Subject: Robot vacuum mop for our own-brand range

Hello,

We sell home appliances under our own name and have them made under contract. Our customers in flats ask for one robot that sweeps, vacuums and wipes hard floors and short rugs in a single pass. We plan 500,000 a year.

It has to go where people don't: under furniture with 90 mm of room, and between chair legs, so the body should be at most 400 mm across. Soft bristles may reach further. It must cross 20 mm door sills, not fall down stairs, and clean along skirting boards. Travel should be at least 0.25 m/s. When it touches furniture, it should notice at 5 N or less.

We need 2,000 Pa at the fan, room for 400 ml of dust and 240 ml of water, and 1.5 hours per charge in standard mode. No fresh water may run out while it stands. Dry, it should weigh no more than 3.5 kg, since people carry it between floors.

Owners must empty it, refill it, change the cloth and clear out hair without tools. Anything that opens on top must take a 15 N push while open; with more than that, the robot slides away anyway.

It must work with the dock that we already sell. This gives 20 V at up to 1.2 A through two sprung contacts, 76 mm apart, 48 mm in from the robot's front edge. They reach plates 12 mm above the floor. The dock guides the robot in with a 38 kHz infrared beacon.

Plastics that enclose the battery must be UL 94 V-0. Expect dust, pet hair, damp floors and careless handling.

Please send us your design with the reasons behind it.

Kind regards,
Product management, floor care

---

**What the floor asks of it**

I budget 3.1 kg dry. With 0.27 kg of water and 0.15 kg of dust, the weight is 3.52 × 9.81 = 34.5 N. Three cases set the sizes:

- Cruising with a wet cloth dragging: about 8 N of push.
- One wheel on a 20 mm sill with half the weight on it: 17 N.
- A knock at 0.3 m/s: ½ × 3.52 × 0.3² = 0.16 J.

**Fitting everything under 90 mm**

The body is 350 mm across and 81.3 mm high. From the front come caster and battery, roller, dust bin, then fan. The water tank slides under the raised rear floor, with the cloth below it. Air goes from the roller up a rubber boot into the bin, through a 100 × 30 mm filter to the fan, and out at the rear.

| Choice | Taken | Alternative | Why it loses |
|---|---|---|---|
| Finding its way | Camera looking up through the control pad, with wheel encoders | Laser turret | Even 10 mm on the roof makes 91 mm |
| Dust and water | Bin above, tank below | One box in the bin's bay | It needs 640 ml plus walls; the bin's outside measures about 610 ml with its lid |
| Cells | Four in series, 2.6 Ah | Three, or five | Three: 28 Wh / 22 W = 1.3 h. Five need 21 V to charge; the dock gives 20 V |
| Drive wheels | 68 mm | 50 mm | A 20 mm edge meets it 78° from the bottom, against 66° |
| Water feed | Pump and check valves | Wicks | They go on feeding while it stands |

**Wheels that keep their grip**

Each wheel hangs on a 58 mm arm that pivots ahead of the axle. It can drop 28°, or 28 mm, and rise 1.2°. The spring has a rate of 0.68 N/mm and is stretched 23.1 mm: 15.7 N. On a 36 mm lever this gives 15.7 × 36 / 58 = 9.7 N at the tyre. The two springs take 19.5 N of the 30.4 N dry weight. Most of the rest presses on caster and cloth, so the cloth wipes.

Three gear stages of 12 to 46 teeth give 56 to 1. The motor's 0.022 N m stall torque is limited to 0.77 of 1.1 A: 0.0154 × 56 × 0.7 = 0.6 N m. Cruising needs 4 N × 34 mm = 0.14 N m. On the sill, 17 N × 31 mm = 0.53 N m, so grip gives out before torque.

The axle runs in two 5 × 9 × 5 sintered bushes. The wheel overhangs and loads the inner bush with 17 × 16.8 / 11.3 = 25 N. The axle gear's teeth push with up to 33 N and load the outer one with 33 × 16.5 / 11.3 = 48 N, or about 2 MPa, at 0.02 m/s.

**Sweeping parts and their torque**

| Axis | Needs | Has |
|---|---|---|
| Main roller, 1,300 rpm | 2 N at 19 mm: 0.038 N m | 0.021 × 5.6 × 0.75 = 0.09 N m at the 1.5 A limit |
| Side brushes, 160 rpm | three tufts, 0.1 N at 65 mm: 0.02 N m | 0.04 N m peak, bought gear motor |
| Fan, 18,000 rpm | 2,000 Pa | 2,200 Pa, bought blower, 22 W |

The roller's frame pivots 45 mm ahead of its axis. The roller lies on the floor by its own weight, rises 5.5 mm over rugs and sinks 1.6 mm. The boot folds to follow it. The side brushes have soft arms that end inside the bumper's line; only bristles reach past the body. A screw would need a tool, so each hub clips onto its drive's square shaft. The shaft ends in two acetal prongs, 1 mm thick and 6.1 mm long. To let go, each bends by 0.35 mm, which takes 5 N; over barbs at 45°, that makes a pull of 2 × 5 × 1.5 = 15 N.

**A nose that climbs and feels**

The bumper's lower front is bevelled at 45° up to 21.5 mm, so a 20 mm sill lifts it. The bumper floats 3 mm. Two V-shaped slots centre it, and two switches aimed 45° outward catch side hits too. Its leaf spring has two wings, 40 × 8 × 0.4 mm, which add 2 × 0.38 N/mm × 3 mm = 2.3 N over the travel. That stores far less than 0.16 J, so seven infrared sensors must slow the robot before contact. Four more watch for stairs.

**Water that stays put**

The tank's outlet valve opens at 4 kPa. A full tank is 12 mm deep and presses with 0.12 kPa, so only the pump draws water. It feeds four drip holes above the cloth's front edge. If these were open, the feed hose and manifold would drain about 3 ml while the robot stands. So a valve like the tank's sits over each hole. The hose's arch is 50 mm above the holes and presses with 0.5 kPa, too little to open it. The pump is rated for 10 kPa, and the two valves in its way take 8.

**Pieces at 500,000 a year**

This volume pays for a mould for each plastic piece. Walls are mostly 2 to 3 mm with 1° of draft. Where the mould's halves shut on each other, faces lean 3° or more, so snap arms are raked. Gates stay off running faces.

| Pieces | Material | Process |
|---|---|---|
| Chassis, battery cover | PC-ABS V0 | Injection moulding |
| Deck, shells, lid, bumper, wheel housings, tank | PC-ABS | Injection moulding; tank and bumper welded |
| Bin, control pad, keys, windows | PC | Injection moulding |
| Gears | Acetal running on PA6 | Injection moulding |
| Wheel gear covers | PA6-GF30 | Injection moulding |
| Tyres, side brushes | TPU | Moulded over ABS hubs |
| Axles, roller shaft, caster stem | Steel C10C, zinc plated | Cold heading |
| Leaf spring; charging plates | Stainless 301; brass, nickel plated | Stamping |
| Wheel springs | Stainless 304 | Coiling |
| Boot; tank plug and outlet | EPDM; silicone | Rubber moulding |
| Seals | Foam | Die cutting |

Motors, fan, pump, battery, camera, sensors, switches, filter, bushes and screws are bought.

**Leads and hoses**

One main board lies across the front, with sockets for the leads, all along its edges but the camera's. The rear leads run in forks on the wheel housings, beside the bin. The wheel and roller motors get slack for their swing. Two 3 × 5 mm silicone hoses join tank, pump and drip manifold.

**Building and servicing it**

Nearly everything drops into the chassis from above: roller unit, wheel arms, housings, brush drives, fan, pump, board. Rear shell and deck close it, held by six screws from below. Keys, pad, lid and top panel follow, then the bumper from the front. Battery, roller, guard and side brushes go in from below, and the tank slides in from the rear. The owner unclips bin, tank, guard, roller and side brushes by hand, and pulls out the caster.

**Check against the brief**

| Target | Verdict |
|---|---|
| 90 mm high, 400 mm across | Met: 81.3 and 350 mm |
| 3.5 kg dry | To be tested by weighing; the budget is 3.1 kg |
| 20 mm sill | Missed: when both wheels meet the edge together, friction of 0.6 lifts them over only 34 × (1 − cos 31°) = 5 mm, and 20 mm would take tan 66° = 2.2. The tread can't hook over the edge either: its middle rib is as high as the blocks, and the blocks on each side cover the other side's gaps. The tyres need firm blocks with gaps that run right across. Their depth and spacing have to be worked out, and their climb, wear and noise tested |
| Stairs, skirting boards, short rugs | To be tested |
| 0.25 m/s | Met: 84 rpm on 68 mm gives 0.30 m/s |
| Contact at 5 N | To be tested; I expect 2 to 4 N |
| 2,000 Pa | Met by the fan's rating, 2,200 Pa |
| 400 ml dust, 240 ml water | Met: about 450 and 270 ml |
| 1.5 h | To be tested; I expect 37.4 Wh / 22 W = 1.7 h with new cells |
| No fresh water while standing | Met by the valves' rating: they open at 4 kPa, and the water left in the hose presses with 0.5 kPa. Whether the four holes drip evenly is to be tested |
| No tools | Met: all that the owner empties, clears or changes comes off by hand. The side brushes' hold on rugs is to be tested |
| 15 N on the open lid | To be tested; I expect it to yield at 16 to 18 N. The bin's own lid opens on top too: its hinge under 15 N, and the bin's detents, which let go at about 7 N, have to be worked out |
| Dock | Contacts met: plates 76 mm apart, 48 mm in, 12 mm up. Homing to be tested. Current not shown yet: charging takes 16.8 V × 1 A / 20 V = 0.84 A and the electronics up to 0.3 A, which leaves 0.06 A of the 1.2 A for the charger's losses. If they need more, the charging current must come down |
| V-0 round the battery | Met by the grade for chassis and cover, provided that it is listed V-0 at the cover's 1.6 mm; to be confirmed for the bought connector in the bay's roof |
| Dust, pet hair, damp floors, careless handling | To be tested with dust and hair, on wet floors and by drops |

Weak spots that stay open, with what must change before release:

- The bin lid's catch is square, so it doesn't draw the lid onto its gasket. It needs a sloped face.
- The bin's detents may hold by less than 0.2 mm. They must be deeper.
- The first gear pins sit only 1.4 mm deep in their cases and the idler pin 1.6 mm, so they rely on their holes in the covers. They need longer seats in the cases.
- The bumper may yield from about 22 N when it is twisted against its stop. Its 2 mm guide tabs must be made stronger.

The model below doesn't have these changes or the new tread yet. The tread alone would hold up its release, because the brief insists on 20 mm sills.

design.py (build123d, millimetres) builds the pieces and their assembly, and ends with product, the parts list, where each made piece names the folder of its shop programs. Its other words: bodies: what moves as one, the first standing still; joins: how the copies of a body hold; joints: a tree, each at 0 in the pose drawn; stops: copies that meet at the end of a range; couples: gears, screws, belts and cables; followers: pushed along until they touch; rolls: how it runs on the floor; springs: their two ends; cables: drawn only; order: each copy with the way it comes from, and how far; show: about six seconds of the product at work; along: threaded on before the wire is fixed; bends: pressed aside as the other moves; limbs: a latch, tab or flap that bends as part of its piece; yearly: how many are made in a year; spec: the ratings, loads, sizes and flows of such a product; drives: what moves each axis; tools: tool points with their payload. Part 1 of 5:

FILE: design.py
"""Robot vacuum mop. The front is -y, the robot's left is +x; a bearing is an angle off the front, toward +x."""

import math

from build123d import *


# Mouldings and screws
DRAFT, WALL, THIN = 1, 2, 1.6
SHUT_OFF, CORNER_R, ROOT_R = 3, 1, 0.5  # the lean of a face on which the mould's halves shut; radii between walls and at the roots of ribs
GATE_GAP, GATE_D, BIN_GATE = 0.6, 8, (0, 44)  # the room that a neighbour leaves for the stub of a gate
PILOT, CLEAR_HOLE, BOSS_D, PILOT_DEPTH = 2.3, 3.2, 6, 9.8  # ISO 7049 ST2.9
SMALL_PILOT, SMALL_HOLE = 1.7, 2.5  # ISO 7049 ST2.2
SEAT_WALL, SEAT_DEPTH, PLAY, CATCH, CLIP_W = 1.4, 5, 0.1, 11, 6  # pockets and clips of the sensors
LAND, GRIP = 2.8, 0.06  # a seat grips on a land without draft

# Outside
BODY_R, HEIGHT, CLEARANCE = 175, 81.3, 10
SHELL_WALL, SPLIT = 3, 2.1  # SPLIT: half the gap between bumper and rear shell
CREASE_Z, CREASE_STEP, SHOULDER_Z, SHOULDER_R = 38, 0.4, 73, 174.4
RIM_OUT, RIM_FLAT, RIM_IN, RIM_LIP_Z = 170.5, 168.5, 166.5, 79.6
BAND_LOW, BAND_TOP, BAND_R, BAND_LAP, BAND_LEAN = 15.3, 35, 174.5, 1.5, 0.2
NOSE_Z, NOSE_Y, NOSE_WALL = 21.5, 15, 3.2  # a 45 degree bevel up to the line in the band lifts the nose onto a 20 mm sill
TOP_R, TOP_UNDER, TOP_EDGE = 160, 79, 0.6
SEAM_Y, SEAM_GAP, LINE_Y = -50.4, 1, -5
SCOOP_W, SCOOP_Y, SCOOP_Z, LID_MAGNET = 36, 157, 69.6, (0, 146)
PAD_Y, PAD_L, PAD_W = -114, 58, 25
KEY_D, KEY_PITCH, KEY_TRAVEL = 14.6, 34, 0.25
KEY_FLOAT, KEY_STEM, KEY_SWITCH_H = 1, 5.5, 7.3  # a key stands on its switch, and is free by that much under the pad and over its stop
KEY_FLANGE = (TOP_UNDER - KEY_FLOAT - 1.1, TOP_UNDER - KEY_FLOAT)
KEY_YS = (PAD_Y + KEY_PITCH / 2, PAD_Y - KEY_PITCH / 2)
LAMP_Y, LAMP_PITCH, LAMP_D = -151, 11, 4.4
LAMP_XS = [(k - 1.5) * LAMP_PITCH for k in range(4)]
FRONT_WINDOW = dict(bearing=0, x=0, width=52, height=19, z=53.5, corner=9.4)  # as seen from that bearing
SIDE_WINDOW = dict(bearing=-90, x=67, width=90, height=29, z=54.5, corner=12)
GRILLE_SLOTS, GRILLE_PITCH, GRILLE_Z, GRILLE_H = 13, 5, 51, 24

# Chassis and deck
FLOOR_LOW, FLOOR_TOP, FLOOR_R, SPRUE_Y = 12.5, 15, 167, 32
REAR_LOW, REAR_TOP, STEP_Y, STEP_BACK = 18.5, 21.5, 51, 53.5  # raised over the tank
FRONT_WALL_TOP, REAR_WALL_TOP = 29, 56
DECK_LOW, DECK_TOP, RING_LOW, RING_TOP, RING_IN, RING_OUT = 72, 75, 76.2, 78.2, 161.2, 165
TOWER_TOP = 60
FRONT_TOWERS = [(-58, -122), (58, -122)]
REAR_TOWERS = [(-142, 59), (142, 59), (-80, 130), (80, 130)]
HOOK_BEARINGS, HOOK_X, HOOK_W, HOOK_T, HOOK_Z, BARB = (-46, -16, 16, 46), 97, 8, 1.4, 67, 0.6
HINGE_Y, HINGE_Z, HINGE_X, HINGE_R, LID_OPEN = -62, DECK_TOP, 118, 2, 96
NECK_R, NECK_T, NECK_W, TAIL_R, TAIL_PITCH = SEAM_Y + SEAM_GAP + 0.7 - HINGE_Y, 4, 28, 21, 6.5
CRADLE_XS = [s * HINGE_X + t * (NECK_W / 2 + 2.4) for s in (-1, 1) for t in (-1, 1)]

# Bumper
BUMPER_TRAVEL, BUMPER_YAW, GUIDE_SWAY, GUIDE_RAMP, GUIDE_D, TAB_R = 3, 0.8, 2, 1.4, 8.6, 6.5
GUIDES, UPRIGHT_BEARING = [(152, -31), (152, 31), (165, -76), (165, 76)], 27  # radius and bearing
TAB_TOE = 18  # the rear tabs stand over open slots, and reach that far forward onto the chassis floor
SWITCH_AIM, PADDLE, TAB_TOP = 45, 3.6, 25  # each switch and its stop look outward, so they take side hits too
LEAF_Y, LEAF_Z, LEAF_W, LEAF_T, LEAF_FLAT, LEAF_WING, LEAF_ANGLE, LEAF_BEND = -159.5, 35, 8, 0.4, 14, 40, 4.7, 1.6
LEAF_SCREWS, LEAF_TAB_W, LEAF_TAB_END = [(-6, -152), (6, -152)], 22, -147.5
LEAF_SEAT_Z = LEAF_Z + LEAF_W + LEAF_BEND
SWITCH_SCREW_D, SWITCH_PILOT = 1.6, 1.25
SWITCH_PITCH, SWITCH_LEGS, SWITCH_T, SWITCH_TIP, SWITCH_PRESSED, BUMP_SWITCH_Z = 6.5, 5.08, 5.8, 5, 6.1, 18  # 13 mm lever microswitch

# Gears: teeth and module
PINION, WHEEL_TEETH, FINE, COARSE, SHIFT, BACKLASH = 12, 46, 0.6, 0.8, 0.3, 0.12
ROLLER_PINION, ROLLER_TEETH = 26, 38
STAGE = WHEEL_TEETH / PINION
FINE_CENTRES, COARSE_CENTRES = (m * (PINION + WHEEL_TEETH) / 2 for m in (FINE, COARSE))
ROLLER_CENTRES = FINE * (ROLLER_PINION + ROLLER_TEETH) / 2
GATE_PAD_R, GATE_PAD_D = 7, 2.4  # a pad on a wheel's web takes the pin gate, away from the thrust face
PINION_Z, PINION_W, SHAFT_FLAT = 2.2, 4, 0.5  # a pinion sits on the flat of a D-cut shaft
PIN_D, SHAFT_D, HEX_AF, BUSH_D, BUSH_L = 2, 5, 8, 9, 5  # ISO 2338 pins, sintered bushes 5 x 9 x 5
KNURL_D, SHAFT_CONE = 4.2, 0.7  # a knurled seat is stepped down, so that it passes the bushes freely

# Drive wheels; the arm's own x runs from pivot to axle, its z outward from the motor's face
WHEEL_R, WHEEL_W, HUB_R, TRACK, TREAD_BLOCKS = 34, 16, 29, 236, 20
ARM = 2 * FINE_CENTRES + COARSE_CENTRES
PIVOT_Z, ARM_X, ARM_DROP, ARM_LIFT = 30, 127, 28, 1.2  # the arms stand short of their upper stops: caster and mop share the 9 to 12 N that the springs leave
ARM_TILT = math.degrees(math.asin((WHEEL_R - PIVOT_Z) / ARM))
PIVOT_Y = -ARM * math.cos(math.radians(ARM_TILT))
CASE_NOSE, CASE_TAIL, CASE_DEEP, COVER_T, SLEEVE_R, TRUNNION_R = 16.5, 22, 16, 2.5, 14, 4
CASE_SCREWS = [(-10.5, 0), (41, -17), (41, 17)]
WHEEL_MOTOR = dict(d=24.4, length=30.8, shaft=2, shaft_l=7, boss=6.4, screws=8.5, thread=3)  # 370 can
HORN, HORN_LEAN, HORN_ROOT, HORN_TIP, FINGER_R = 33.5, 14, 7, 3.5, 2.5
HORN_Y, HORN_Z = PIVOT_Y - HORN * math.sin(math.radians(HORN_LEAN)), PIVOT_Z + HORN * math.cos(math.radians(HORN_LEAN))
SPRING_X, SPRING_Z, SPRING_END = ARM_X + CASE_DEEP + COVER_T / 2, HORN_Z + 3.5, 20
SPRING_D, SPRING_WIRE, EYE_D, EYE_TAB = 6.5, 0.9, 1.4, 3.6  # each hook goes through an eye
SPRING_START = HORN_Y + HORN_TIP + 1.4
WELL, HOOD_ROOF = (106, 149, -77.5, 39), 70.2  # wheel housing: x and y at its foot
WELL_ROOF = PIVOT_Z + ARM * math.sin(math.radians(ARM_TILT + ARM_LIFT)) + CASE_TAIL
WELL_DIP = (133, -48, 53)  # x, y and z of the dip in its roof that the lid's hinge swings through
WELL_SCREWS, WELL_PEGS = [(101, 28), (101, 2), (102, -76), (154, 28)], [(101, -34), (154, 12)]
WELL_HOLE, PEG_SLOT = 3.4, 0.5  # ISO 273 medium; the far peg stands in a slot, and is free by that much each way
FORK_YS, FORK_SLOT = (-25, 15), (96, 104.5, 52)  # forks on its inner wall carry the rear leads: the slot's two x and its floor
DROP_SWITCH = (133.8, 2 * PIVOT_Y - HORN_Y + FINGER_R + SWITCH_PRESSED)

# Caster
CASTER_Y, TRAIL, CASTER_R, CASTER_W, FORK_R, FORK_SKIRT, FORK_TOP, CASTER_ROOF = -135, 6, 9, 14, 18.3, 12, 24, 30
CASTER_PIN_D, CASTER_PIN_L, STEM_D, STEM_SEAT, STEM_TOP = 3, 18, 4, 20.5, 47
STEM_GROOVE, GROOVE_D, COLLET_Z, COLLET_BORE = (43.2, 45), 3.3, 37, 3.4  # four fingers hold the stem, and let go at about 10 N

# Main roller
ROLLER_Y, ROLLER_R, CORE_R, CORE_X, CORE_L, CHEVRON, STRIP_T = -30, 19, 8, -6, 144, 2.5, 2
CHAMBER_R, CHAMBER_WALL, FRAME_X0, FRAME_X1, FRAME_LOW = 20.5, 2, -88, 76, 12
FLOAT_Y, FLOAT, SINK, FLOAT_X, STUB_R = -75, 7, 2, 81.5, 2.5  # the roller lies on the floor by its weight, and can rise 5.5 or sink 1.6
CAP_X, CAP_Y, CAP_PEG_Y = 83.5, -83, -69.5
MOUTH, MOUTH_TOP, BOOT_LOW, BOOT_FOLD, BOOT_T = (-42, 42, -22.5, -9.5), 45, 41.3, 10, 1.5
GEAR_LINE, GEARBOX_DEEP = 55, 10.5  # the motor stands 55 degrees above the roller's front
GEARBOX_EARS, GEARBOX_SCREWS = [(-25, 0), (11, 22.5)], [(3, -16.4), (48, -11.4), (42, 15.7)]  # off the roller's axis; along the gear line
ROLLER_MOTOR = dict(d=27.7, length=37.8, shaft=2.3, shaft_l=12, boss=10, screws=8, thread=2.5)  # 385 can
GUARD_LOW, GUARD_HALF, GUARD_CLIP_XS, SQUEEGEE_Y, SQUEEGEE_L = 5, 25.6, (-46, 34), -11.6, 132
GUARD_LEDGE = 1.4  # the guard's long rims reach in under the frame's edge, and shut the suction chamber
FLANGE_ROOM = 1.2  # between the roller's idle flange and the end of the guard's opening: more than the roller's end float

# Side brushes
BRUSH_X, BRUSH_Y, BRUSH_R, BRUSH_POSE, BRUSH_ARMS = 116, -90, 65, 19, 3
BRUSH_ROOT, BRUSH_Z, BRUSH_ARM, BRUSH_RAKE = 11, 7.2, 27, 12  # soft arms inside the bumper's line, raked so that straight tufts would end 4 under the floor
TUFT_D, TUFT_DEPTH, BRUSH_FLANGE = 1.8, 10, (10.5, 6, 7.4)
DRIVE_L, DRIVE_TURN, DRIVE_EARS, DRIVE_EAR_Z, SQUARE = 29.5, 28, [(17, -17.5), (17, 17.5)], 7, 5
BRUSH_CATCH, PRONG_T, PRONG_BARB = 5.6, 1, 0.4  # the shaft's two prongs let the brush go at about 15 N

# Air: bin, filter, duct, fan
BIN, BIN_LOW, BIN_TOP, BIN_STEP_Y, BIN_STEP_Z, BIN_DRAFT, BIN_LID_TOP, BIN_WALL = (-87, 87, -26, 62), 24, 70, 6, 59.5, 1.5, 78, 2.2
BAY, SHELF_Z, BIN_CLIP_Y, BIN_GUIDE_YS, BIN_MAGNET = (-89.2, 89.2, -32, 70), 56, 31, (14, 52), (40, 22)
BIN_GRIPS, DETENT, DETENT_Z, TONGUE_W, TONGUE_Z, BOOT_TOP = [(s * 25, 26) for s in (-1, 1)], 0.8, 68, 16, 36, 57.5
BIN_HINGE, KNUCKLE_X, KNUCKLE_W, KNUCKLE_R, BIN_OPEN, BIN_CATCH_W, BIN_CATCH_Z, BIN_CATCH_OPEN, BIN_BARB = (66.4, 70), 68, 6, 2.6, 84, 12, 61.5, 6, 1
LIP_TOP, FLAP_L, FLAP_T, FLAP_OPEN = 64, 15.5, 0.6, 45  # the suction lifts a rubber flap off the inlet's lip
FAN_X, FAN_Y, FAN_Z, FAN_R, FAN_H, FAN_EAR_R, FAN_EARS, FAN_EAR_Z = -25, 116, 40, 38, 22, 44, (0, 105, 180), 8
FILTER_W, FILTER_H, FILTER_Z = 100, 30, 46
SPONGE_RIM, SPONGE_GRIP = 1.5, 0.5  # the sponge is cut larger than its pocket in the filter, and holds by its squeeze
DUCT_LOW, DUCT_ROOF, DUCT_TOP, DUCT_HALF, DUCT_BACK, DUCT_R, INLET_D, SEAL_T, SEAL_GAP = 27, 37, 66, 57, 76, 24, 32, 3, 1.9
GASKET_T, GASKET_GAP, BOBBIN_H, SLEEVE_L, WASHER_T = 1.5, 1, 5, 4.5, 0.8  # foam gaskets; rubber mounts of the fan, their sleeves and washers
DUCT_SCREWS = [(FAN_X + s * x, y) for s in (-1, 1) for x, y in ((55, 86), (28.5, 124))]
OUTLET_Y = 160

# Water
TANK_R, TANK_X, TANK_Y, TANK_LOW, TANK_SEAM, TANK_TOP = 172, 124, 55, 3, 16.9, 18.5  # it holds 270 ml
RAIL_X, RAIL_BACK, RAIL_T, LEDGES = 130.6, 134, 3, [(56, 68), (92, 101)]  # the tank slides in from the rear on these ledges
TANK_CLIP_X, TANK_CLIP_T, TANK_CLIP_END, TANK_BARB = 130, 2, 113, 1.5
PROBE_X, PROBE_Z, PROBE_D, PROBE_END, INLET_LOW, INLET_TOP, VALVE_Y, VALVE_D = 114, 12, 3.8, 61.5, 9.4, 19, 66, 5  # the level spigot, and the tank's outlet that it enters
FILLER, FILLER_D, PLUG_TAB, PLUG_TETHER, VENT, TANK_MAGNET = (-70, 100), 16, 27, 30, (0, 75), (-108, 80)
PUMP_X, PUMP_Y, PUMP_Z, PUMP_PORT, PUMP_EARS = 102, 90, 22.5, 4, [(-13, 18), (13, 18)]
SKID_Y, MOP_Y, MOP_X, MOP_R, DRIP_Y = 32.8, 39.5, 128, 168, 46
TAPE, TAPE_PITCH, TAPE_R, TAPE_BEARINGS = (44, 12, 1), 52, 156, (145, 180, 215)
DRIPS, MANIFOLD = [(k * TAPE_PITCH / 2, d) for k, d in ((-3, 1.4), (-1, 1.3), (1, 1.3), (3, 1.2))], (-85, 103, DRIP_Y - 4.5, DRIP_Y + 4.5)  # each drips between two tapes
DRIP_SEAT = INLET_LOW + 1  # a check valve stands here, over each drip hole
NIPPLE_D, NIPPLE_BORE, HOSE_D = 3.6, 1.6, 5.4

# Electrics
BATTERY, BATTERY_Y, BATTERY_Z, BATTERY_ROOF = (134, 38, 20), -89.5, 11.6, 33  # four 18650 cells
BATTERY_KEY = (10, 3, 2)  # off centre, width and depth of the rib that lets the pack in one way only
BLADE_X, BLADE_Z, BLADE_PITCH, BLADE_EAR = -35, 40, 3.96, 10.5  # the connector that the pack is pushed onto
HATCH_SCREWS = [(x, y) for x in (-24, 24) for y in (-115, -63.5)]
PLATE_X, PLATE_Y, PLATE_L, PLATE_W, PLATE_T, PLATE_TAB, PLATE_FOLD = 38, -127, 18, 15, 0.5, 4, 3
TAG_W, TAG_H = 2.8, 10  # quick-connect tab 2.8 x 0.5
BOARD_Z, BOARD_T, BOARD_SKIRT, BOARD_COVER_TOP, BOARD_COVER_T = 50, 1.6, 59.6, 64, 1.2
BOARD_TOP = BOARD_Z + BOARD_T
BOARD_X, BOARD_BACK, BOARD_FRONT, BOARD_CORNER, ANTENNA_TAB = 72, -76, -153.5, (42, -138), (11, -72)
BOARD_EDGE = [ANTENNA_TAB, (ANTENNA_TAB[0], BOARD_BACK), (BOARD_X, BOARD_BACK), (BOARD_X, BOARD_CORNER[1]), (BOARD_CORNER[0], BOARD_FRONT)]  # the left half
BOARD_SLANT = math.degrees(math.atan2(BOARD_CORNER[1] - BOARD_FRONT, BOARD_X - BOARD_CORNER[0]))
BOARD_SCREWS, BOARD_PROP, TOWER_HOLE, COVER_STEP = [(-54, -90), (54, -90), (-13, -142), (13, -142)], (0, -104), 12, (49, -113)
SOCKETS = {  # the mouths of the board's sockets, one for each lead: x, y and bearing
    **{name: (x, BOARD_BACK, 180) for name, x in (("cliff 3", -66.5), ("fan", -56.5), ("tank", -46.5), ("battery", BLADE_X), ("dock", -23), ("roller", 28), ("bin", 38), ("speaker", 49), ("pump", 56), ("cliff 4", 66.5))},
    **{name: (s * BOARD_X, y, s * 90) for s, names in ((1, ("left wheel", "left brush", None, "caster", "eye 7")), (-1, ("right wheel", "right brush", "wall 2", "wall 1", "eye 1")))
       for name, y in zip(names, (-91.5, -104, -112, -120.5, -129)) if name},
    **{name: (s * (BOARD_X - along * math.cos(math.radians(BOARD_SLANT))), BOARD_CORNER[1] - along * math.sin(math.radians(BOARD_SLANT)), s * BOARD_SLANT)
       for s, names in ((1, ("eye 6", "left bump", "eye 5")), (-1, ("eye 2", "right bump", "eye 3"))) for name, along in zip(names, (9, 17.5, 26))},
    **{name: (x, BOARD_FRONT, 0) for name, x in (("cliff 1", -35), ("eye 4", -25), ("beacon", 24.5), ("cliff 2", 35))}, "camera": (30, PAD_Y, 90)}
CAMERA_Z, CAMERA_COLLAR, CAMERA_SCREW_X, LENS_HOLE, SPEAKER = 68.5, 76.8, 12, 9.4, (48, 118)
SPEAKER_D, SPEAKER_H, SPEAKER_RIM, SPEAKER_RIM_H, SPEAKER_TRAY, SPEAKER_FLOOR, SPEAKER_CUP, SPEAKER_VENT = 28, 5, 2, 0.6, 2.6, 22, 13.5, 2.2  # small loudspeaker 28 x 5
EYE, EYE_R, EYE_Z, EYE_BEARINGS = (10, 5, 9), 162.6, 22, [19 * k for k in range(-3, 4)]  # obstacle sensors
LEAD_FORK, LOW_Z = (161, 50), 36  # a fork on each side carries the outer sensor's lead: radius and bearing, and the lead's height
CLIFF, CLIFFS = (18, 8, 11), [(151, -14), (151, 14), (158.5, -84), (158.5, 84)]
WALL_EYE, WALL_EYE_R, WALL_EYE_BEARINGS = (12, 6, 27), 157.5, (-56.5, -79)
DOCK_EYE, DOCK_EYE_R = (36, 5.5, 24), 157.2
HALL = (10, 6, 5)
HALLS = [(*BIN_MAGNET, FLOOR_TOP), (*TANK_MAGNET, REAR_TOP), (0, CASTER_Y + 14, CASTER_ROOF + WALL)]


# ---------------------------------------------------------------- shapes that many pieces use
CUT = Mode.SUBTRACT
FAR = 400


def sin(degrees):
    return math.sin(math.radians(degrees))


def cos(degrees):
    return math.cos(math.radians(degrees))


def tan(degrees):
    return math.tan(math.radians(degrees))


def polar(radius, bearing):
    return radius * sin(bearing), -radius * cos(bearing)


def facing(radius, bearing, z=0):
    """A place whose -y looks outward on that bearing."""
    return Location((*polar(radius, bearing), z), (0, 0, bearing))


def rect(x0, x1, y0, y1, corner=2, grow=0):
    """The four corner discs of a rounded rectangle."""
    r = corner + grow
    return [(x0 + corner, y0 + corner, r), (x1 - corner, y0 + corner, r), (x1 - corner, y1 - corner, r), (x0 + corner, y1 - corner, r)]


def centred(width, depth, corner=1, x=0, y=0):
    return rect(x - width / 2, x + width / 2, y - depth / 2, y + depth / 2, corner)


def grown(discs, by):
    return [(x, y, r + by) for x, y, r in discs]


def outline(discs, z=0):
    """The line that a band takes round discs (x, y, radius), listed anticlockwise."""
    pairs = list(zip(discs, discs[1:] + discs[:1]))
    normals = [math.atan2(b[1] - a[1], b[0] - a[0]) - math.acos((a[2] - b[2]) / math.dist(a[:2], b[:2])) for a, b in pairs]
    on = lambda disc, angle: (disc[0] + disc[2] * math.cos(angle), disc[1] + disc[2] * math.sin(angle), z)
    edges = []
    for (a, b), start, end in zip(pairs, normals, normals[1:] + normals[:1]):
        sweep = (end - start) % math.tau
        edges += [Edge.make_line(on(a, start), on(b, start)), Edge.make_three_point_arc(on(b, start), on(b, start + sweep / 2), on(b, end))]
    return Wire(edges)


def block(discs, z0, z1, draft=DRAFT):
    """An outline at z0, drawn to z1 and narrowing by the draft; a negative draft widens."""
    if not draft:
        return Solid.extrude(Face(outline(discs, z0)), (0, 0, z1 - z0))
    return Solid.make_loft([outline(discs, z0), outline(grown(discs, -abs(z1 - z0) * tan(draft)), z1)], ruled=True)


def post(x, y, d, z0, z1, draft=DRAFT):
    """A round boss or hole, d across at z0."""
    base, high = Plane((x, y, z0), z_dir=(0, 0, z1 - z0)), abs(z1 - z0)
    return Solid.make_cone(d / 2, d / 2 - high * tan(draft), high, base) if draft else Solid.make_cylinder(d / 2, high, base)


def hole(x, y, d, z0, z1):
    return post(x, y, d, z0, z1, 0)


def rod_x(y, z, d, x0, x1):
    return Solid.make_cylinder(d / 2, abs(x1 - x0), Plane((min(x0, x1), y, z), z_dir=(1, 0, 0)))


def slab(x0, x1, y0, y1, z0, z1):
    return Solid.make_box(abs(x1 - x0), abs(y1 - y0), abs(z1 - z0), Plane((min(x0, x1), min(y0, y1), min(z0, z1))))


def rib(x0, x1, y0, y1, z0, z1, draft=DRAFT):
    """A square-cornered block, of that size at z0."""
    ring = lambda z, e: Wire.make_polygon([(x0 + e, y0 + e, z), (x1 - e, y0 + e, z), (x1 - e, y1 - e, z), (x0 + e, y1 - e, z)])
    return Solid.make_loft([ring(z0, 0), ring(z1, abs(z1 - z0) * tan(draft))], ruled=True)


def prism(points, z0, z1):
    return Solid.extrude(Face(Wire.make_polygon([(x, y, z0) for x, y in points])), (0, 0, z1 - z0))


def prism_x(points, x0, x1):
    return Solid.extrude(Face(Wire.make_polygon([(x0, y, z) for y, z in points])), (x1 - x0, 0, 0))


def turned(points, x=0, y=0):
    """A profile (radius, z) revolved about an upright axis."""
    return Solid.revolve(Face(Wire.make_polygon([(x + r, y, z) for r, z in points])), 360, Axis((x, y, 0), (0, 0, 1)))


def hexagon(across, z0, z1):
    return prism([(across / 2 / cos(30) * cos(a), across / 2 / cos(30) * sin(a)) for a in range(0, 360, 60)], z0, z1)


def led_in(x, y, d, z0, z1, lead=0.4):
    """A hole from z0 to z1 with a lead-in chamfer at z0."""
    way = math.copysign(lead, z1 - z0)
    return turned([(0, z0), (d / 2 + lead, z0), (d / 2, z0 + way), (d / 2, z1), (0, z1)], x, y)


def slotted(at, toward, d, free, z0, z1, lead):
    """Such a hole for the second of two pins, drawn out each way along the line toward the first."""
    way = (Vector(toward) - Vector(at)).normalized() * free
    discs = [(at[0] + s * way.X, at[1] + s * way.Y, d / 2) for s in (-1, 1)]
    return block(discs, z0, z1, 0) + block(discs, z0 + math.copysign(lead, z1 - z0), z0, -45)


def level_edges(shape, *heights):
    return [edge for edge in shape.edges() for z in heights if all(abs((edge @ t).Z - z) < 0.001 for t in (0, 0.5, 1))]


def creases(shape, inside=True):
    """Its sharp edges: those in inside corners, or the outside ones."""
    normals = {}
    for face in shape.faces():
        for edge in face.edges():
            normals.setdefault(edge, []).append(face.normal_at(edge @ 0.5))
    sharp = {edge: pair[0] - pair[-1] for edge, pair in normals.items() if pair[0].get_angle(pair[-1]) > 30}
    return [edge for edge, across in sharp.items() if shape.is_inside(edge @ 0.5 + across * 0.05) == inside]


def level_creases(shape, *heights):
    level = level_edges(shape, *heights)
    return [edge for edge in creases(shape) if edge in level]


def eased(solid, radius, *heights):
    """The solid with its level edges at those heights rounded."""
    return solid.fillet(radius, level_edges(solid, *heights))


def hollow(solid, mouth, radius=CORNER_R):
    """A room that is open at that height, with all its other corners rounded."""
    rim = level_edges(solid, mouth)
    return solid.fillet(radius, [edge for edge in creases(solid, False) if edge not in rim])


def footed(solid, z, radius=CORNER_R):
    """A wall, rib or boss with a fillet round its foot, where it stands on or hangs from a face at that height."""
    base = slab(-FAR, FAR, -FAR, FAR, z, z - math.copysign(FAR, solid.center().Z - z))
    both = base + solid
    return both.fillet(radius, [edge for edge in level_edges(both, z) if edge.length != 2 * FAR]) - base


def round_corners(section, radius, *points):
    """Rounds the corners of a sketch that lie at those points."""
    fillet([v for v in section.vertices() if min(math.dist((v.X, v.Y), point) for point in points) < 0.001], radius)


def socket(x, y, d, z0, z1):
    """A seat for a press fit: a tapered way in from z0, then a land down to z1."""
    land = z1 - math.copysign(LAND, z1 - z0)
    return turned([(0, z0), (d / 2 + 0.25, z0), (d / 2, land), (d / 2, z1), (0, z1)], x, y)


def screw_boss(x, y, z0, z1, d=BOSS_D):
    """A boss from z0 to its face at z1, d across at the face."""
    return post(x, y, d, z1, z0, -DRAFT)


def pilot(x, y, face, way=-1, depth=PILOT_DEPTH):
    """For a tapping screw; it has its size half way down."""
    r, taper = PILOT / 2, depth / 2 * tan(0.6)
    return turned([(0, face), (r + taper + 0.3, face), (r + taper, face + way * 0.3), (r - taper, face + way * depth), (0, face + way * depth)], x, y)


def seat(size, z0, way=1, depth=SEAT_DEPTH):
    """The walls of a pocket that locates a sensor of that size, with a lead-in at its mouth."""
    w, d = size[0] / 2 + PLAY, size[1] / 2 + PLAY
    mouth = z0 + way * depth
    walls = block(centred(2 * (w + SEAT_WALL), 2 * (d + SEAT_WALL), 1), z0, mouth)
    return walls - slab(-w, w, -d, d, z0, mouth) - rib(-w, w, -d, d, z0 + way * min(LAND, depth - 1), mouth, -7)


def hook(foot, catch, width=HOOK_W, thick=HOOK_T, ramp=0, barb=BARB):
    """A snap arm from z = foot whose barb, on its face at y = 0, points to -y and bears at z = catch. A barb that rises by a ramp lets go when pulled. The face leans back toward the foot, for the mould's halves shut on it."""
    way = math.copysign(1, catch - foot)
    tip, lean, root = catch + way * 2.5, abs(catch - foot) * tan(0.6), abs(catch - foot) * tan(SHUT_OFF)
    side = prism_x([(root, foot), (root + thick + lean, foot), (thick, tip), (0.5, tip), (-barb, catch + way * (ramp + 0.4)), (-barb, catch + way * ramp), (0, catch)], -width, width)
    return side & rib(-width / 2, width / 2, -10, 10, foot, tip)


def barb_way(foot, catch, end, width=HOOK_W, ramp=0, barb=BARB):
    """The room that the mould's steel takes on its way from z = end to the barb of such an arm."""
    start = catch - math.copysign(ramp, end - catch)
    half_width = width / 2 - abs(catch - foot) * tan(DRAFT)
    return rib(-half_width, half_width, -barb, -ramp * tan(SHUT_OFF), start, end, -SHUT_OFF)


def clip_seat(size, z0, way=1):
    """A pocket with a snap arm in its rear wall."""
    gap = CLIP_W / 2 + 1.2
    return [seat(size, z0, way) - slab(-gap, gap, 0, 20, z0, z0 + way * SEAT_DEPTH), Pos(0, size[1] / 2 + PLAY) * hook(z0, z0 + way * (CATCH + PLAY), CLIP_W)]


def clip_window(size, z0, way=1):
    """The way through the floor, under the sensor, for the steel that forms that arm's barb."""
    face = size[1] / 2 + PLAY
    return rib(PLAY - CLIP_W / 2, CLIP_W / 2 - PLAY, face - 1.5, face, z0 + way * (CATCH + PLAY), z0 - way * 4, -SHUT_OFF)


def teeth(count, module, z0, z1, shift=0, turn=0):
    """Involute spur teeth, 20 degrees, with a tooth on +x when turn is 0; turn counts pitches."""
    pitch = module * count / 2
    base, tip, root = pitch * cos(20), pitch + module * (0.95 + shift), pitch - module * (1.2 - shift)
    involute = lambda r: math.tan(a := math.acos(min(base / r, 1))) - a
    half = lambda r: (module * (math.pi / 2 + 2 * shift * tan(20)) - BACKLASH / 2) / (2 * pitch) + involute(pitch) - involute(r)
    start = max(base, root) if base > root + 0.1 else root
    middle, step, edges = (start + tip) / 2, math.tau / count, []
    for k in range(count):
        at = lambda r, side, more=0: (r * math.cos(a := (k + turn + more) * step + side * half(r)), r * math.sin(a), z0)
        for side in (-1, 1):
            edges.append(Edge.make_three_point_arc(at(start, side), at(middle, side), at(tip, side)))
            if start > root:
                edges.append(Edge.make_line(at(root, side), at(start, side)))
        edges += [Edge.make_line(at(tip, -1), at(tip, 1)), Edge.make_line(at(root, 1), at(root, -1, 1))]
    return Solid.extrude(Face(Wire.combine(edges)[0]), (0, 0, z1 - z0))


# ---------------------------------------------------------------- outside
def wall_r(z, depth=0):
    """The radius of the white wall at a height, depth under its face."""
    return BODY_R - depth + (SHOULDER_R - BODY_R) * (z - CREASE_Z) / (SHOULDER_Z - CREASE_Z)


def wall_layer(outer, inner):
    return turned([(wall_r(30, outer), 30), (wall_r(76, outer), 76), (wall_r(76, inner), 76), (wall_r(30, inner), 30)])


def half(side, low, high=HEIGHT + 1):
    """The front (-1) or rear (1) half of all space, with draft on the ends of a half ring."""
    return prism_x([(side * SPLIT, low), (side * (SPLIT + (high - low) * tan(0.6)), high), (side * FAR, high), (side * FAR, low)], -FAR, FAR)


def window_room(window, grow=0, draft=0.6):
    """The opening, turned to the front. It has its size at the inner face of the wall and widens outward by the draft."""
    start, discs = BODY_R - 60, []
    for x, z, r in centred(window["width"], window["height"], window["corner"], window["x"], window["z"]):
        wall = math.sqrt(wall_r(z, SHELL_WALL) ** 2 - (x + math.copysign(r, x)) ** 2)
        discs.append((x, z, r + grow - (wall - start) * tan(draft)))
    return block(discs, start, BODY_R + 60, -draft).moved(Rot(90, 0, 0))


def nose(inset=0):
    """The cone of the bumper's bevel. Its axis stands behind the middle, so the bevel runs out toward the sides."""
    reach = BAND_R + NOSE_Y - NOSE_Z - inset
    return turned([(0, 0), (reach, 0), (reach + HEIGHT, HEIGHT), (0, HEIGHT)], 0, NOSE_Y)


def aimed(side):
    """A front guide of the bumper; its +y is the way in which it presses its switch."""
    return Location((*polar(GUIDES[1][0], side * GUIDES[1][1]), 0), (0, 0, side * SWITCH_AIM))


RIM = [(SHOULDER_R, SHOULDER_Z), (RIM_OUT, HEIGHT), (RIM_FLAT, HEIGHT), (RIM_IN, RIM_LIP_Z)]
INNER_SHOULDER = (wall_r(SHOULDER_Z - 0.6, SHELL_WALL), SHOULDER_Z - 0.6)


def make_bumper():
    tongue = BAND_TOP - BAND_LAP
    with BuildPart() as bumper:
        with BuildSketch(Plane.XZ) as section:
            Polygon((BAND_R - 1.05, tongue), (BAND_R - 1.05, BAND_TOP), (BAND_R - 0.1, BAND_TOP), (BODY_R - CREASE_STEP, CREASE_Z), (BODY_R, CREASE_Z), *RIM, (RIM_IN, RING_TOP + 0.4), (168.9, 78.9),
                    INNER_SHOULDER, (wall_r(tongue, SHELL_WALL), tongue), align=None)
            fillet([v for v in section.vertices() if (round(v.X, 1), round(v.Y, 1)) in RIM[:3]], 1.5)
        revolve(axis=Axis.Z)
        add(half(-1, BAND_LOW), mode=Mode.INTERSECT)
        add([window_room(w).moved(Rot(0, 0, w["bearing"])) for w in (FRONT_WINDOW, SIDE_WINDOW)], mode=CUT)
    return bumper.part


def window_pane(window):
    with BuildPart() as pane:
        add(wall_layer(0, SHELL_WALL) & window_room(window, -0.1, -0.6))
        add(wall_layer(SHELL_WALL, SHELL_WALL + 1.2) & window_room(window, 2, 0))  # welding flange
    return pane.part


def make_front_window():
    return window_pane(FRONT_WINDOW)


def make_side_window():
    return window_pane(SIDE_WINDOW)


BAND_IN, BAND_FOOT, BAND_LAND = wall_r(BAND_TOP, SHELL_WALL) - 0.2, BAND_R - BAND_LEAN, 1
BAND_GATE = polar(164, GUIDES[1][1])  # under the root of a front tab


def make_smoked_band():
    lap, tab_top = BAND_TOP - BAND_LAP, BAND_LOW + WALL
    inside = turned([(0, BAND_LOW), (BAND_IN - BAND_LEAN, BAND_LOW), (BAND_IN, lap), (0, lap)])
    land = post(0, NOSE_Y, 2 * (BAND_R + NOSE_Y - NOSE_Z - NOSE_WALL + BAND_LOW + BAND_LAND), BAND_LOW, NOSE_Z, -DRAFT)  # the bevel's inner edge ends in a land
    room = inside & (nose(NOSE_WALL) + land)
    with BuildPart() as band:
        with BuildSketch(Plane.XZ):
            Polygon((0, BAND_LOW), (BAND_FOOT, BAND_LOW), (BAND_R, BAND_TOP), (BAND_R - 1, BAND_TOP), (BAND_R - 1, lap), (0, lap), align=None)
        revolve(axis=Axis.Z)
        add(room.fillet(2 * CORNER_R, [edge for edge in creases(room, False) if edge not in level_edges(room, BAND_LOW, lap)]), mode=CUT)
        add(half(-1, BAND_LOW), mode=Mode.INTERSECT)
        x, y = polar(*GUIDES[3])
        toe = [(x, y, TAB_R), (x - TAB_R + 2, y - TAB_TOE + 2, 2), (BODY_R, y - TAB_TOE + 2, 2)]
        add([block(sided(toe, side), BAND_LOW, tab_top, 0) & hole(0, 0, 2 * (BAND_IN + 1), BAND_LOW, tab_top) for side in (-1, 1)])
        for radius, bearing in GUIDES:  # tabs that ride on the chassis floor
            reach = BAND_IN + 1 - radius
            with Locations(facing(radius, bearing)):
                add(block([(0, 0, TAB_R), (-TAB_R + 1, 1 - reach, 1), (TAB_R - 1, 1 - reach, 1)], BAND_LOW, tab_top, 0))
                add(footed(screw_boss(0, 0, tab_top, TAB_TOP, 6.3) + rib(-0.8, 0.8, -reach, -2, tab_top, 21), tab_top, ROOT_R))
        with Locations(aimed(-1), aimed(1)):  # paddles for the switches' levers
            add(rib(-3.5, 3.5, 2, PADDLE, TAB_TOP, BAND_LOW, -0.6))
        add([pilot(*polar(*guide), BAND_LOW, 1, 8.4) for guide in GUIDES], mode=CUT)
        add(nose(), mode=Mode.INTERSECT)
        for side in (-1, 1):  # the two uprights in the band's face
            with Locations(facing(BAND_FOOT - 0.35, side * UPRIGHT_BEARING, BAND_LOW) * Rot(DRAFT, 0, 0)):
                add(prism([(-1.6, -1), (1.6, -1), (0, 0.3)], -1, BAND_TOP), mode=CUT)
    return band.part


STRIP_IN, STRIP_TOP = 162, FLOOR_LOW - 0.3


def make_bumper_strip():
    with BuildPart() as strip:
        with BuildSketch(Plane.XZ):
            Polygon((0, CLEARANCE), (BAND_FOOT - 3.1, CLEARANCE), (BAND_FOOT - 0.1, 13.6), (BAND_FOOT, BAND_LOW), (0, BAND_LOW), align=None)
        revolve(axis=Axis.Z)
        add(turned([(0, STRIP_TOP), (BAND_FOOT - 3.4, STRIP_TOP), (BAND_FOOT - 2.3, BAND_LOW), (0, BAND_LOW)]) & nose(NOSE_WALL), mode=CUT)
        add(hole(0, 0, 2 * STRIP_IN, 0, BAND_LOW) & hole(0, NOSE_Y, 2 * (STRIP_IN + NOSE_Y - 4), 0, BAND_LOW), mode=CUT)
        add(slab(-FAR, FAR, -FAR, -SPLIT, 0, HEIGHT), mode=Mode.INTERSECT)
        for radius, bearing in GUIDES:  # guides that run in the chassis's slots
            with Locations(facing(radius, bearing)):
                add(block([(0, 0, TAB_R), (-TAB_R, radius - STRIP_IN, 1), (TAB_R, radius - STRIP_IN, 1)] if radius < STRIP_IN else [(0, 0, TAB_R), (0, -1, TAB_R - 0.7)], CLEARANCE, STRIP_TOP, 0))
                add(turned([(0, STRIP_TOP), (GUIDE_D / 2, STRIP_TOP), (GUIDE_D / 2, BAND_LOW - 0.4), (GUIDE_D / 2 - 0.4, BAND_LOW), (0, BAND_LOW)]))
                add([hole(0, 0, 6, CLEARANCE, FLOOR_LOW), hole(0, 0, CLEAR_HOLE, CLEARANCE, BAND_LOW)], mode=CUT)
        add(nose(), mode=Mode.INTERSECT)
    return strip.part


def grille_slots():
    """The exhaust slots, as the side core forms them."""
    xs = [(k - (GRILLE_SLOTS - 1) / 2) * GRILLE_PITCH for k in range(GRILLE_SLOTS)]
    return [block(centred(2.4, GRILLE_H, 1.1, x, GRILLE_Z), -166, -BODY_R - 6, -DRAFT).moved(Rot(90, 0, 0)) for x in xs]


def scoop(wall=0):
    """The room for a finger under the lid's rear edge."""
    return rib(-SCOOP_W / 2 + 5 - wall, SCOOP_W / 2 - 5 + wall, SCOOP_Y - wall, FAR, SCOOP_Z - wall, HEIGHT + 1, -25) & rib(-FAR, FAR, SCOOP_Y - wall, FAR, SCOOP_Z - wall, HEIGHT + 1, -DRAFT)


def magnet_pocket(x, y, face, way=-1):
    """For a glued magnet 6 x 3."""
    return led_in(x, y, 6.2, face, face + way * 3.2, 0.2)


def make_rear_shell():
    ledge = DECK_LOW - 2.4
    with BuildPart() as shell:
        with BuildSketch(Plane.XZ) as section:
            Polygon((wall_r(REAR_TOP), REAR_TOP), *RIM, (RIM_IN - 0.2, DECK_LOW), (TOP_R - 2, DECK_LOW), (TOP_R - 2, ledge), (168.2, ledge), (168.4, 77.2), (169.7, 77.2),
                    INNER_SHOULDER, (wall_r(REAR_TOP, SHELL_WALL), REAR_TOP), align=None)
            fillet([v for v in section.vertices() if (round(v.X, 1), round(v.Y, 1)) in RIM[:3]], 1.5)
        revolve(axis=Axis.Z)
        add(half(1, BAND_LOW), mode=Mode.INTERSECT)
        add([hole(x, y, 15, ledge, DECK_LOW) for x, y in REAR_TOWERS])  # eyes for the deck's bosses
        add([led_in(x, y, 7, DECK_LOW, ledge) for x, y in REAR_TOWERS], mode=CUT)
        add(scoop(WALL) & turned([(0, REAR_WALL_TOP), (wall_r(REAR_WALL_TOP, 1), REAR_WALL_TOP), (SHOULDER_R - 1, SHOULDER_Z), (RIM_OUT - 0.5, RING_TOP + 1), (RIM_IN + 1, RING_TOP + 1), (RIM_IN + 1, DECK_LOW), (0, DECK_LOW)]))
        add(scoop(), mode=CUT)
        add(grille_slots(), mode=CUT)
    return shell.part


def top_disc():
    """The flat top with its rounded edge and its skirt, from which panel and lid are cut."""
    with BuildPart() as disc:
        with BuildSketch(Plane.XZ) as section:
            Polygon((0, HEIGHT), (TOP_R - 0.1, HEIGHT), (TOP_R, DECK_TOP), (TOP_R - 1.6, DECK_TOP), (TOP_R - 1.8, TOP_UNDER), (0, TOP_UNDER), align=None)
            fillet(section.vertices().group_by(Axis.Y)[-1].sort_by(Axis.X)[-1], TOP_EDGE)
        revolve(axis=Axis.Z)
    return disc.part


def pad_outline(grow=0):
    reach = (PAD_L - PAD_W) / 2
    return [(0, PAD_Y - reach, PAD_W / 2 + grow), (0, PAD_Y + reach, PAD_W / 2 + grow)]


RIM_HOOK_FOOT = DECK_TOP + 0.1
PANEL_HOOKS = [facing(TOP_R + (RIM_HOOK_FOOT - HOOK_Z) * tan(SHUT_OFF), bearing) for bearing in HOOK_BEARINGS]  # each arm's foot is flush with the panel's edge
PANEL_HOOKS += [Location((s * HOOK_X, SEAM_Y + (TOP_UNDER - HOOK_Z) * tan(SHUT_OFF), 0), (0, 0, 180)) for s in (-1, 1)]


def make_top_panel():
    with BuildPart() as panel:
        add(top_disc())
        add(prism_x([(SEAM_Y, DECK_TOP), (SEAM_Y - 0.06, HEIGHT - 0.5), (SEAM_Y - 0.56, HEIGHT), (FAR, HEIGHT), (FAR, DECK_TOP)], -FAR, FAR), mode=CUT)
        add([rib(s * x - 0.65, s * x + 0.65, -end, -68, TOP_UNDER, DECK_TOP) for s in (-1, 1) for x, end in ((30, 145), (70, 130), (105, 105))])  # ribs that rest on the deck
        add([rib(x - 0.65, x + 0.65, HINGE_Y - 1.6, HINGE_Y + 1.6, TOP_UNDER, HINGE_Z + HINGE_R + 0.25) for x in CRADLE_XS])  # these keep the lid's trunnions down
        with Locations(*PANEL_HOOKS[:4]):
            add(hook(RIM_HOOK_FOOT, HOOK_Z))
        with Locations(*PANEL_HOOKS[4:]):
            add(hook(TOP_UNDER, HOOK_Z))
        add(block(pad_outline(0.1), TOP_UNDER, HEIGHT, 0), mode=CUT)
        add([led_in(x, LAMP_Y, LAMP_D + 0.2, TOP_UNDER, HEIGHT) for x in LAMP_XS], mode=CUT)
    return panel.part


# The face from TAIL_ROOT to TAIL_TIP lies against the deck's underside when the lid is open.
TAIL_ROOT, TAIL_TIP = (tuple(Vector(y, DECK_LOW - HINGE_Z).rotate(Axis.Z, -LID_OPEN))[:2] for y in (NECK_R + NECK_T, TAIL_R - 0.2))
TAIL_BACK = [(-HINGE_R, 0), (TAIL_TIP[0] - 4, TAIL_TIP[1] + 3)]  # the ribs' slope, from the trunnion down


def tail_ribs(side):
    return [prism_x(side, -NECK_W, NECK_W) & rib(k * TAIL_PITCH - 1.5, k * TAIL_PITCH + 1.5, -30, 30, 0, -30) for k in (-1, 0, 1)]


def goose_neck():
    """The lid's hinge arm about its own axis, which lies along x."""
    inner, outer, top, (y, z) = NECK_R, NECK_R + NECK_T, TOP_UNDER - HINGE_Z, TAIL_TIP
    with BuildPart() as neck:
        with BuildSketch(Plane.YZ):
            Circle(outer)
            Circle(inner, mode=CUT)
            Polygon((0, 0), (0, -20), (20, -20), (20, 0), align=None, mode=Mode.INTERSECT)
            Polygon((inner, 0), (outer, 0), (outer + 0.1, top), (inner, top), align=None)
            Polygon((-HINGE_R, 0), (0.25 - HINGE_R, -outer + 0.1), (0, -outer), (HINGE_R + inner * tan(DRAFT), -inner), (HINGE_R, 0), align=None)
            Circle(HINGE_R)
        extrude(amount=NECK_W, both=True)
        add(rib(-NECK_W / 2, NECK_W / 2, -30, 30, top, -20), mode=Mode.INTERSECT)
        add(tail_ribs([(0, 0), *TAIL_BACK, (y - 3.8, z + 1.6), TAIL_TIP, TAIL_ROOT, (0, 0.3 - outer)]))
        add(rod_x(0, 0, 2 * HINGE_R, -NECK_W / 2 - 4, NECK_W / 2 + 4))
    return neck.part


def finger_gap():
    """In the lid's skirt, over the scoop."""
    return rib(-SCOOP_W / 2, SCOOP_W / 2, TOP_R - 8, FAR, TOP_UNDER, DECK_TOP - 1, -30)


def make_lid():
    edge = SEAM_Y + SEAM_GAP
    with BuildPart() as lid:
        add(top_disc())
        add(prism_x([(edge + 3, DECK_TOP), (edge + 2, TOP_UNDER), (edge + 0.05, TOP_UNDER), (edge + 0.1, HEIGHT), (-FAR, HEIGHT), (-FAR, DECK_TOP)], -FAR, FAR), mode=CUT)
        add(prism_x([(LINE_Y - 0.6, HEIGHT), (LINE_Y, HEIGHT - 0.4), (LINE_Y + 0.6, HEIGHT)], -FAR, FAR), mode=CUT)  # the fine line across the top
        add(turned([(0, HEIGHT - 1), (25, HEIGHT - 1), (29, HEIGHT + 0.1), (0, HEIGHT + 0.1)], 0, TOP_R + 21), mode=CUT)  # finger scoop
        add(finger_gap(), mode=CUT)
        add([rib(s * 102 - 0.65, s * 102 + 0.65, -40, 110, TOP_UNDER, DECK_TOP) for s in (-1, 1)] + [rib(-102, 102, y - 0.65, y + 0.65, TOP_UNDER, DECK_TOP + 1) for y in (76, 100)])
        add(post(*LID_MAGNET, 8.6, TOP_UNDER, TOP_UNDER - 3.2))  # two magnets hold it shut with about 4 N
        add(magnet_pocket(*LID_MAGNET, TOP_UNDER - 3.2, 1), mode=CUT)
        for x in (-HINGE_X, HINGE_X):  # the plate thickens toward each hinge
            add(prism_x([(edge + 1.5, TOP_UNDER), (edge + 1.6, TOP_UNDER - 1.5), (edge + 12, TOP_UNDER - 1.5), (edge + 70, TOP_UNDER)], -FAR, FAR) & rib(x - 28, x + 28, -FAR, FAR, TOP_UNDER, DECK_TOP, 60))
        with Locations(*[(s * HINGE_X, HINGE_Y, HINGE_Z) for s in (-1, 1)]):
            add(goose_neck())
    return lid.part


def make_control_pad():
    with BuildPart() as pad:
        add(block(pad_outline(), HEIGHT, TOP_UNDER, 0))
        add(block(pad_outline(1.2), TOP_UNDER, DECK_TOP))  # the skirt is trapped between panel and deck
        add(block(pad_outline(-1), TOP_UNDER, DECK_TOP, -DRAFT), mode=CUT)
        add([led_in(0, y, KEY_D + 0.4, TOP_UNDER, HEIGHT, 0.3) for y in KEY_YS], mode=CUT)
    return pad.part


def make_key():
    foot, under = BOARD_TOP + KEY_SWITCH_H, HEIGHT - 1.8
    with BuildPart() as key:
        with BuildSketch(Plane.XZ) as section:
            Polygon((0, HEIGHT), (KEY_D / 2, HEIGHT), (KEY_D / 2 + 0.04, KEY_FLANGE[1]), (8.6, KEY_FLANGE[1]), (8.6, KEY_FLANGE[0]), (5.9, KEY_FLANGE[0]), (5.8, under), (0, under), align=None)
            fillet(section.vertices().group_by(Axis.Y)[-1].sort_by(Axis.X)[-1], 0.5)
        revolve(axis=Axis.Z)
        add([rib(-a, a, -b, b, under, foot, 0.6) & post(0, 0, KEY_STEM, under, foot, 0.6) for a, b in ((KEY_STEM, 0.8), (0.8, KEY_STEM))])  # a cross-shaped stem with a flat foot
    return key.part


def make_light_guide():
    with BuildPart() as guide:
        add(block(centred(LAMP_XS[-1] * 2 + 7, 7, 3), TOP_UNDER, TOP_UNDER - 1.6, 0))
        with Locations(*[(x, 0) for x in LAMP_XS]):
            add(turned([(0, HEIGHT), (LAMP_D / 2, HEIGHT), (LAMP_D / 2, TOP_UNDER), (2.1, TOP_UNDER - 1), (2.05, DECK_TOP), (1.5, DECK_TOP), (1.3, BOARD_TOP + 2.5), (0, BOARD_TOP + 2.5)]))
    return guide.part

def make_brush_hub():
    flat, (rim, low, top) = (SQUARE + PLAY) / 2, BRUSH_FLANGE
    with BuildPart() as hub:
        with BuildSketch(Plane.XZ):
            Polygon((1.4, BRUSH_CATCH), (3.8, BRUSH_CATCH), (3.9, 3.6), (4.9, 3.6), (5, low), (rim, low), (rim, top), (5, top), (4.9, FLOOR_LOW - 0.6), (1.4, FLOOR_LOW - 0.6), align=None)
        revolve(axis=Axis.Z)
        add([slab(-flat, flat, -flat, flat, BRUSH_CATCH, FLOOR_LOW), rib(-flat, flat, -flat, flat, FLOOR_LOW - 1.1, FLOOR_LOW, -25)], mode=CUT)  # it clips onto the drive's bought square shaft
        with PolarLocations(8, BRUSH_ARMS, 180 / BRUSH_ARMS):  # the rubber keys through these holes
            add(hole(0, 0, 2.5, low, top), mode=CUT)
    return hub.part


def raked(d, start, end):
    """A rod on the line of a brush arm, between two radii."""
    return rod_x(0, 0, d, (start - BRUSH_ROOT) / cos(BRUSH_RAKE), (end - BRUSH_ROOT) / cos(BRUSH_RAKE)).moved(Location((BRUSH_ROOT, 0, BRUSH_Z), (0, BRUSH_RAKE, 0)))


def make_side_brush():
    rim, low, top = BRUSH_FLANGE
    with BuildPart() as brush:
        with BuildSketch(Plane.XZ):  # a ring round the hub's flange
            Polygon((6, low - 1.6), (rim + 1, low - 1.6), (rim + 2.5, BRUSH_Z - 2 * tan(BRUSH_RAKE)), (rim + 2.3, top + 1.9), (6, top + 1.9), align=None)
        revolve(axis=Axis.Z)
        with PolarLocations(0, BRUSH_ARMS):
            add(raked(3.8, BRUSH_ROOT, BRUSH_ARM))
            add(raked(TUFT_D, BRUSH_ARM - TUFT_DEPTH, BRUSH_ARM + 1), mode=CUT)
        add(make_brush_hub(), mode=CUT)
    return brush.part


def make_tuft():
    """As the floor bends and splays it."""
    line = lambda x: BRUSH_Z - (x - BRUSH_ROOT) * tan(BRUSH_RAKE)
    with BuildPart() as tuft:
        for x, z, wide, high in ((BRUSH_ARM + 0.5, line(BRUSH_ARM + 0.5), 2.6, 2.4), (BRUSH_ARM + 10, line(BRUSH_ARM + 10), 3.4, 2.4), (BRUSH_ARM + 22, 1.1, 5, 2.2), (BRUSH_R, 1.1, 7.5, 2.2)):
            with BuildSketch(Plane.YZ.offset(x)):
                with Locations((0, z)):
                    Ellipse(wide / 2, high / 2)
        loft(ruled=True)
        add(raked(TUFT_D, BRUSH_ARM - TUFT_DEPTH, BRUSH_ARM + 1))
    return tuft.part


# ---------------------------------------------------------------- chassis and deck
def sided(discs, side):
    """Discs of the left side, for either side."""
    return discs if side > 0 else [(-x, y, r) for x, y, r in reversed(discs)]


def drive_place(side):
    """A side brush drive: its output over the brush, its motor inward and ahead."""
    return Location((side * BRUSH_X, BRUSH_Y, FLOOR_TOP), (0, 0, 180 + DRIVE_TURN if side > 0 else -DRIVE_TURN))


def spot(place, x, y, z=0):
    return tuple((place * Pos(x, y, z)).position)


def bin_face(z):
    """The y of the bin's rear wall at a height."""
    return BIN[3] - (BIN_TOP - z) * tan(BIN_DRAFT)


def duct_plan(grow=0):
    front = bin_face(DUCT_LOW) + SEAL_GAP
    return grown([(FAN_X - DUCT_HALF + 3, front + 3, 3), (FAN_X + DUCT_HALF - 3, front + 3, 3), (FAN_X + DUCT_HALF - 3, DUCT_BACK - 3, 3), (FAN_X, FAN_Y, DUCT_R),
                  (FAN_X - DUCT_HALF + 3, DUCT_BACK - 3, 3)], grow)


def nipple(x, y, z):
    """For silicone hose 3 x 5."""
    return turned([(0, z), (NIPPLE_D / 2 + 0.05, z), (NIPPLE_D / 2, z + 5), (NIPPLE_D / 2 - 0.4, z + 7), (0, z + 7)], x, y)


def switch_peg(x, y, z):
    """A lever switch is located by a peg in its inner hole, and screwed through the outer one."""
    return post(x - math.copysign(SWITCH_PITCH / 2, x), y, PIN_D - 0.06, z, z + 4, 0.6)


def pegged(x, y, z):
    """A post on the chassis floor, with a peg that locates what is laid on it."""
    return post(x, y, 3.6, z, FLOOR_TOP, -0.6) + turned([(0, z), (PIN_D / 2, z), (PIN_D / 2, z + 1.8), (PIN_D / 2 - 0.4, z + 2.4), (0, z + 2.4)], x, y)


def switch_screw(x, y):
    return x + math.copysign(SWITCH_PITCH / 2, x), y


def switch_pilot(x, y, z):
    return led_in(*switch_screw(x, y), SWITCH_PILOT, z, z - 4.8, 0.2)


def guide_slot(x, y):
    """A V that centres the bumper at rest and lets it swing once it is pushed."""
    ways = [(0, 0), (GUIDE_SWAY, GUIDE_RAMP), (GUIDE_SWAY, BUMPER_TRAVEL + 0.3), (-GUIDE_SWAY, BUMPER_TRAVEL + 0.3), (-GUIDE_SWAY, GUIDE_RAMP)]
    return block([(x + dx, y + dy, GUIDE_D / 2) for dx, dy in ways], FLOOR_LOW, FLOOR_TOP, 0)


BUMP_PUSH, NOSE_GAP = BUMPER_TRAVEL * cos(SWITCH_AIM), NOSE_WALL + BUMPER_TRAVEL + 0.3
BUMP_SWITCH_Y = PADDLE + BUMP_PUSH + SWITCH_PRESSED
FAN_POSTS = [(FAN_X + FAN_EAR_R * cos(a), FAN_Y + FAN_EAR_R * sin(a)) for a in FAN_EARS]
FAN_POST_TOP = FAN_Z + FAN_EAR_Z - 1.75
PUMP_POSTS = [(PUMP_X + x, PUMP_Y + y) for x, y in PUMP_EARS]
DRIVE_POSTS = [spot(drive_place(s), *ear)[:2] for s in (-1, 1) for ear in DRIVE_EARS]
LOW_SENSORS = [(EYE, facing(EYE_R, b)) for b in EYE_BEARINGS] + [(CLIFF, facing(*c)) for c in CLIFFS]
HIGH_SENSORS = [(WALL_EYE, facing(WALL_EYE_R, b)) for b in WALL_EYE_BEARINGS] + [(DOCK_EYE, facing(DOCK_EYE_R, 0))]
BLADE_SCREWS = [(BLADE_X + s * BLADE_EAR, BATTERY_Y) for s in (-1, 1)]
BATTERY_BAY = centred(BATTERY[0] + 0.8, BATTERY[1] + 0.8, 1.2, 0, BATTERY_Y)
CAP_Z, LEDGE_TOP = ROLLER_R + STUB_R + 0.15, TANK_SEAM - 0.2
TAG_Y = -PLATE_W / 2 - 2 * PLATE_T  # off the plate's middle


def tank_room():
    return eased(rib(-FAR, FAR, STEP_BACK, FAR, FLOOR_LOW, REAR_LOW, SHUT_OFF), CORNER_R, REAR_LOW)


def rail(side):
    """A wall under the raised floor, with two ledges for the tank's flange; each has a ramp at its rear end."""
    low = LEDGE_TOP - RAIL_T
    ledges = [prism_x([(y0, low), (y1, low), (y1, low + 1.4), (y1 - 4, LEDGE_TOP), (y0, LEDGE_TOP)], side * RAIL_X, side * (RAIL_BACK + 1)) for y0, y1 in LEDGES]
    return rib(*sorted((side * RAIL_BACK, side * (RAIL_BACK + WALL))), STEP_BACK - 1, LEDGES[1][1], low, REAR_LOW, -DRAFT) + ledges


def ledge_windows():
    """The ways through the floor for the steel that forms the ledges' tops."""
    low = LEDGE_TOP - RAIL_T
    lean = (REAR_TOP - low) * tan(SHUT_OFF)
    lanes = [rib(*sorted((s * RAIL_X, s * FAR)), 0, FAR, low, REAR_TOP, -SHUT_OFF) & rib(-RAIL_BACK, RAIL_BACK, 0, FAR, low, REAR_TOP, -DRAFT) for s in (-1, 1)]
    return [prism_x([(y0, LEDGE_TOP), (y1 - 4, LEDGE_TOP), (y1, low + 1.4), (y1 + lean, REAR_TOP), (y0 - lean, REAR_TOP)], -FAR, FAR) & lane for lane in lanes for y0, y1 in LEDGES]


def along_y(points, x=PROBE_X, z=PROBE_Z):
    """A profile (radius, y) revolved about a line from front to rear."""
    return turned(points).moved(Location((x, 0, z), (-90, 0, 0)))


def inlet_bores():
    """Down the nipple, and out through the level spigot."""
    upright = post(PROBE_X, DRIP_Y, NIPPLE_BORE + 0.4, INLET_TOP + 7, PROBE_Z - 0.9, 0.6)
    return [upright, along_y([(0, DRIP_Y), (NIPPLE_BORE / 2 - 0.1, DRIP_Y), (NIPPLE_BORE / 2 + 0.1, PROBE_END), (0, PROBE_END)]) - upright]


def tail_bevel():
    """It leads the tank in under the raised floor."""
    foot = wall_r(REAR_TOP)
    return turned([(foot - 3, REAR_LOW), (foot + 1.5, REAR_LOW), (foot + 1, REAR_LOW + 2.2)]) & rib(-FAR, FAR, STEP_BACK + 1.5, FAR, REAR_LOW, HEIGHT, SHUT_OFF)


def eye_seat():
    """A pocket on a hollow plinth, with its snap arm rising from the floor."""
    w, d, gap = EYE[0] / 2 + PLAY, EYE[1] / 2 + PLAY, CLIP_W / 2 + 1.2
    plinth = block(centred(2 * (w + SEAT_WALL), 2 * (d + SEAT_WALL), 1), EYE_Z, FLOOR_TOP, -DRAFT) - rib(1 - w, w - 1, -d, d, EYE_Z, FLOOR_TOP)
    return [seat(EYE, EYE_Z, 1, 3) + plinth - rib(-gap, gap, 0, 20, FLOOR_TOP, EYE_Z + 3, -DRAFT), clip_seat(EYE, FLOOR_TOP)[1]]


def collet_slots():
    return [rib(-a, a, -b, b, COLLET_Z, STEM_TOP, -SHUT_OFF).moved(Pos(0, CASTER_Y)) for a, b in ((5, 0.5), (0.5, 5))]
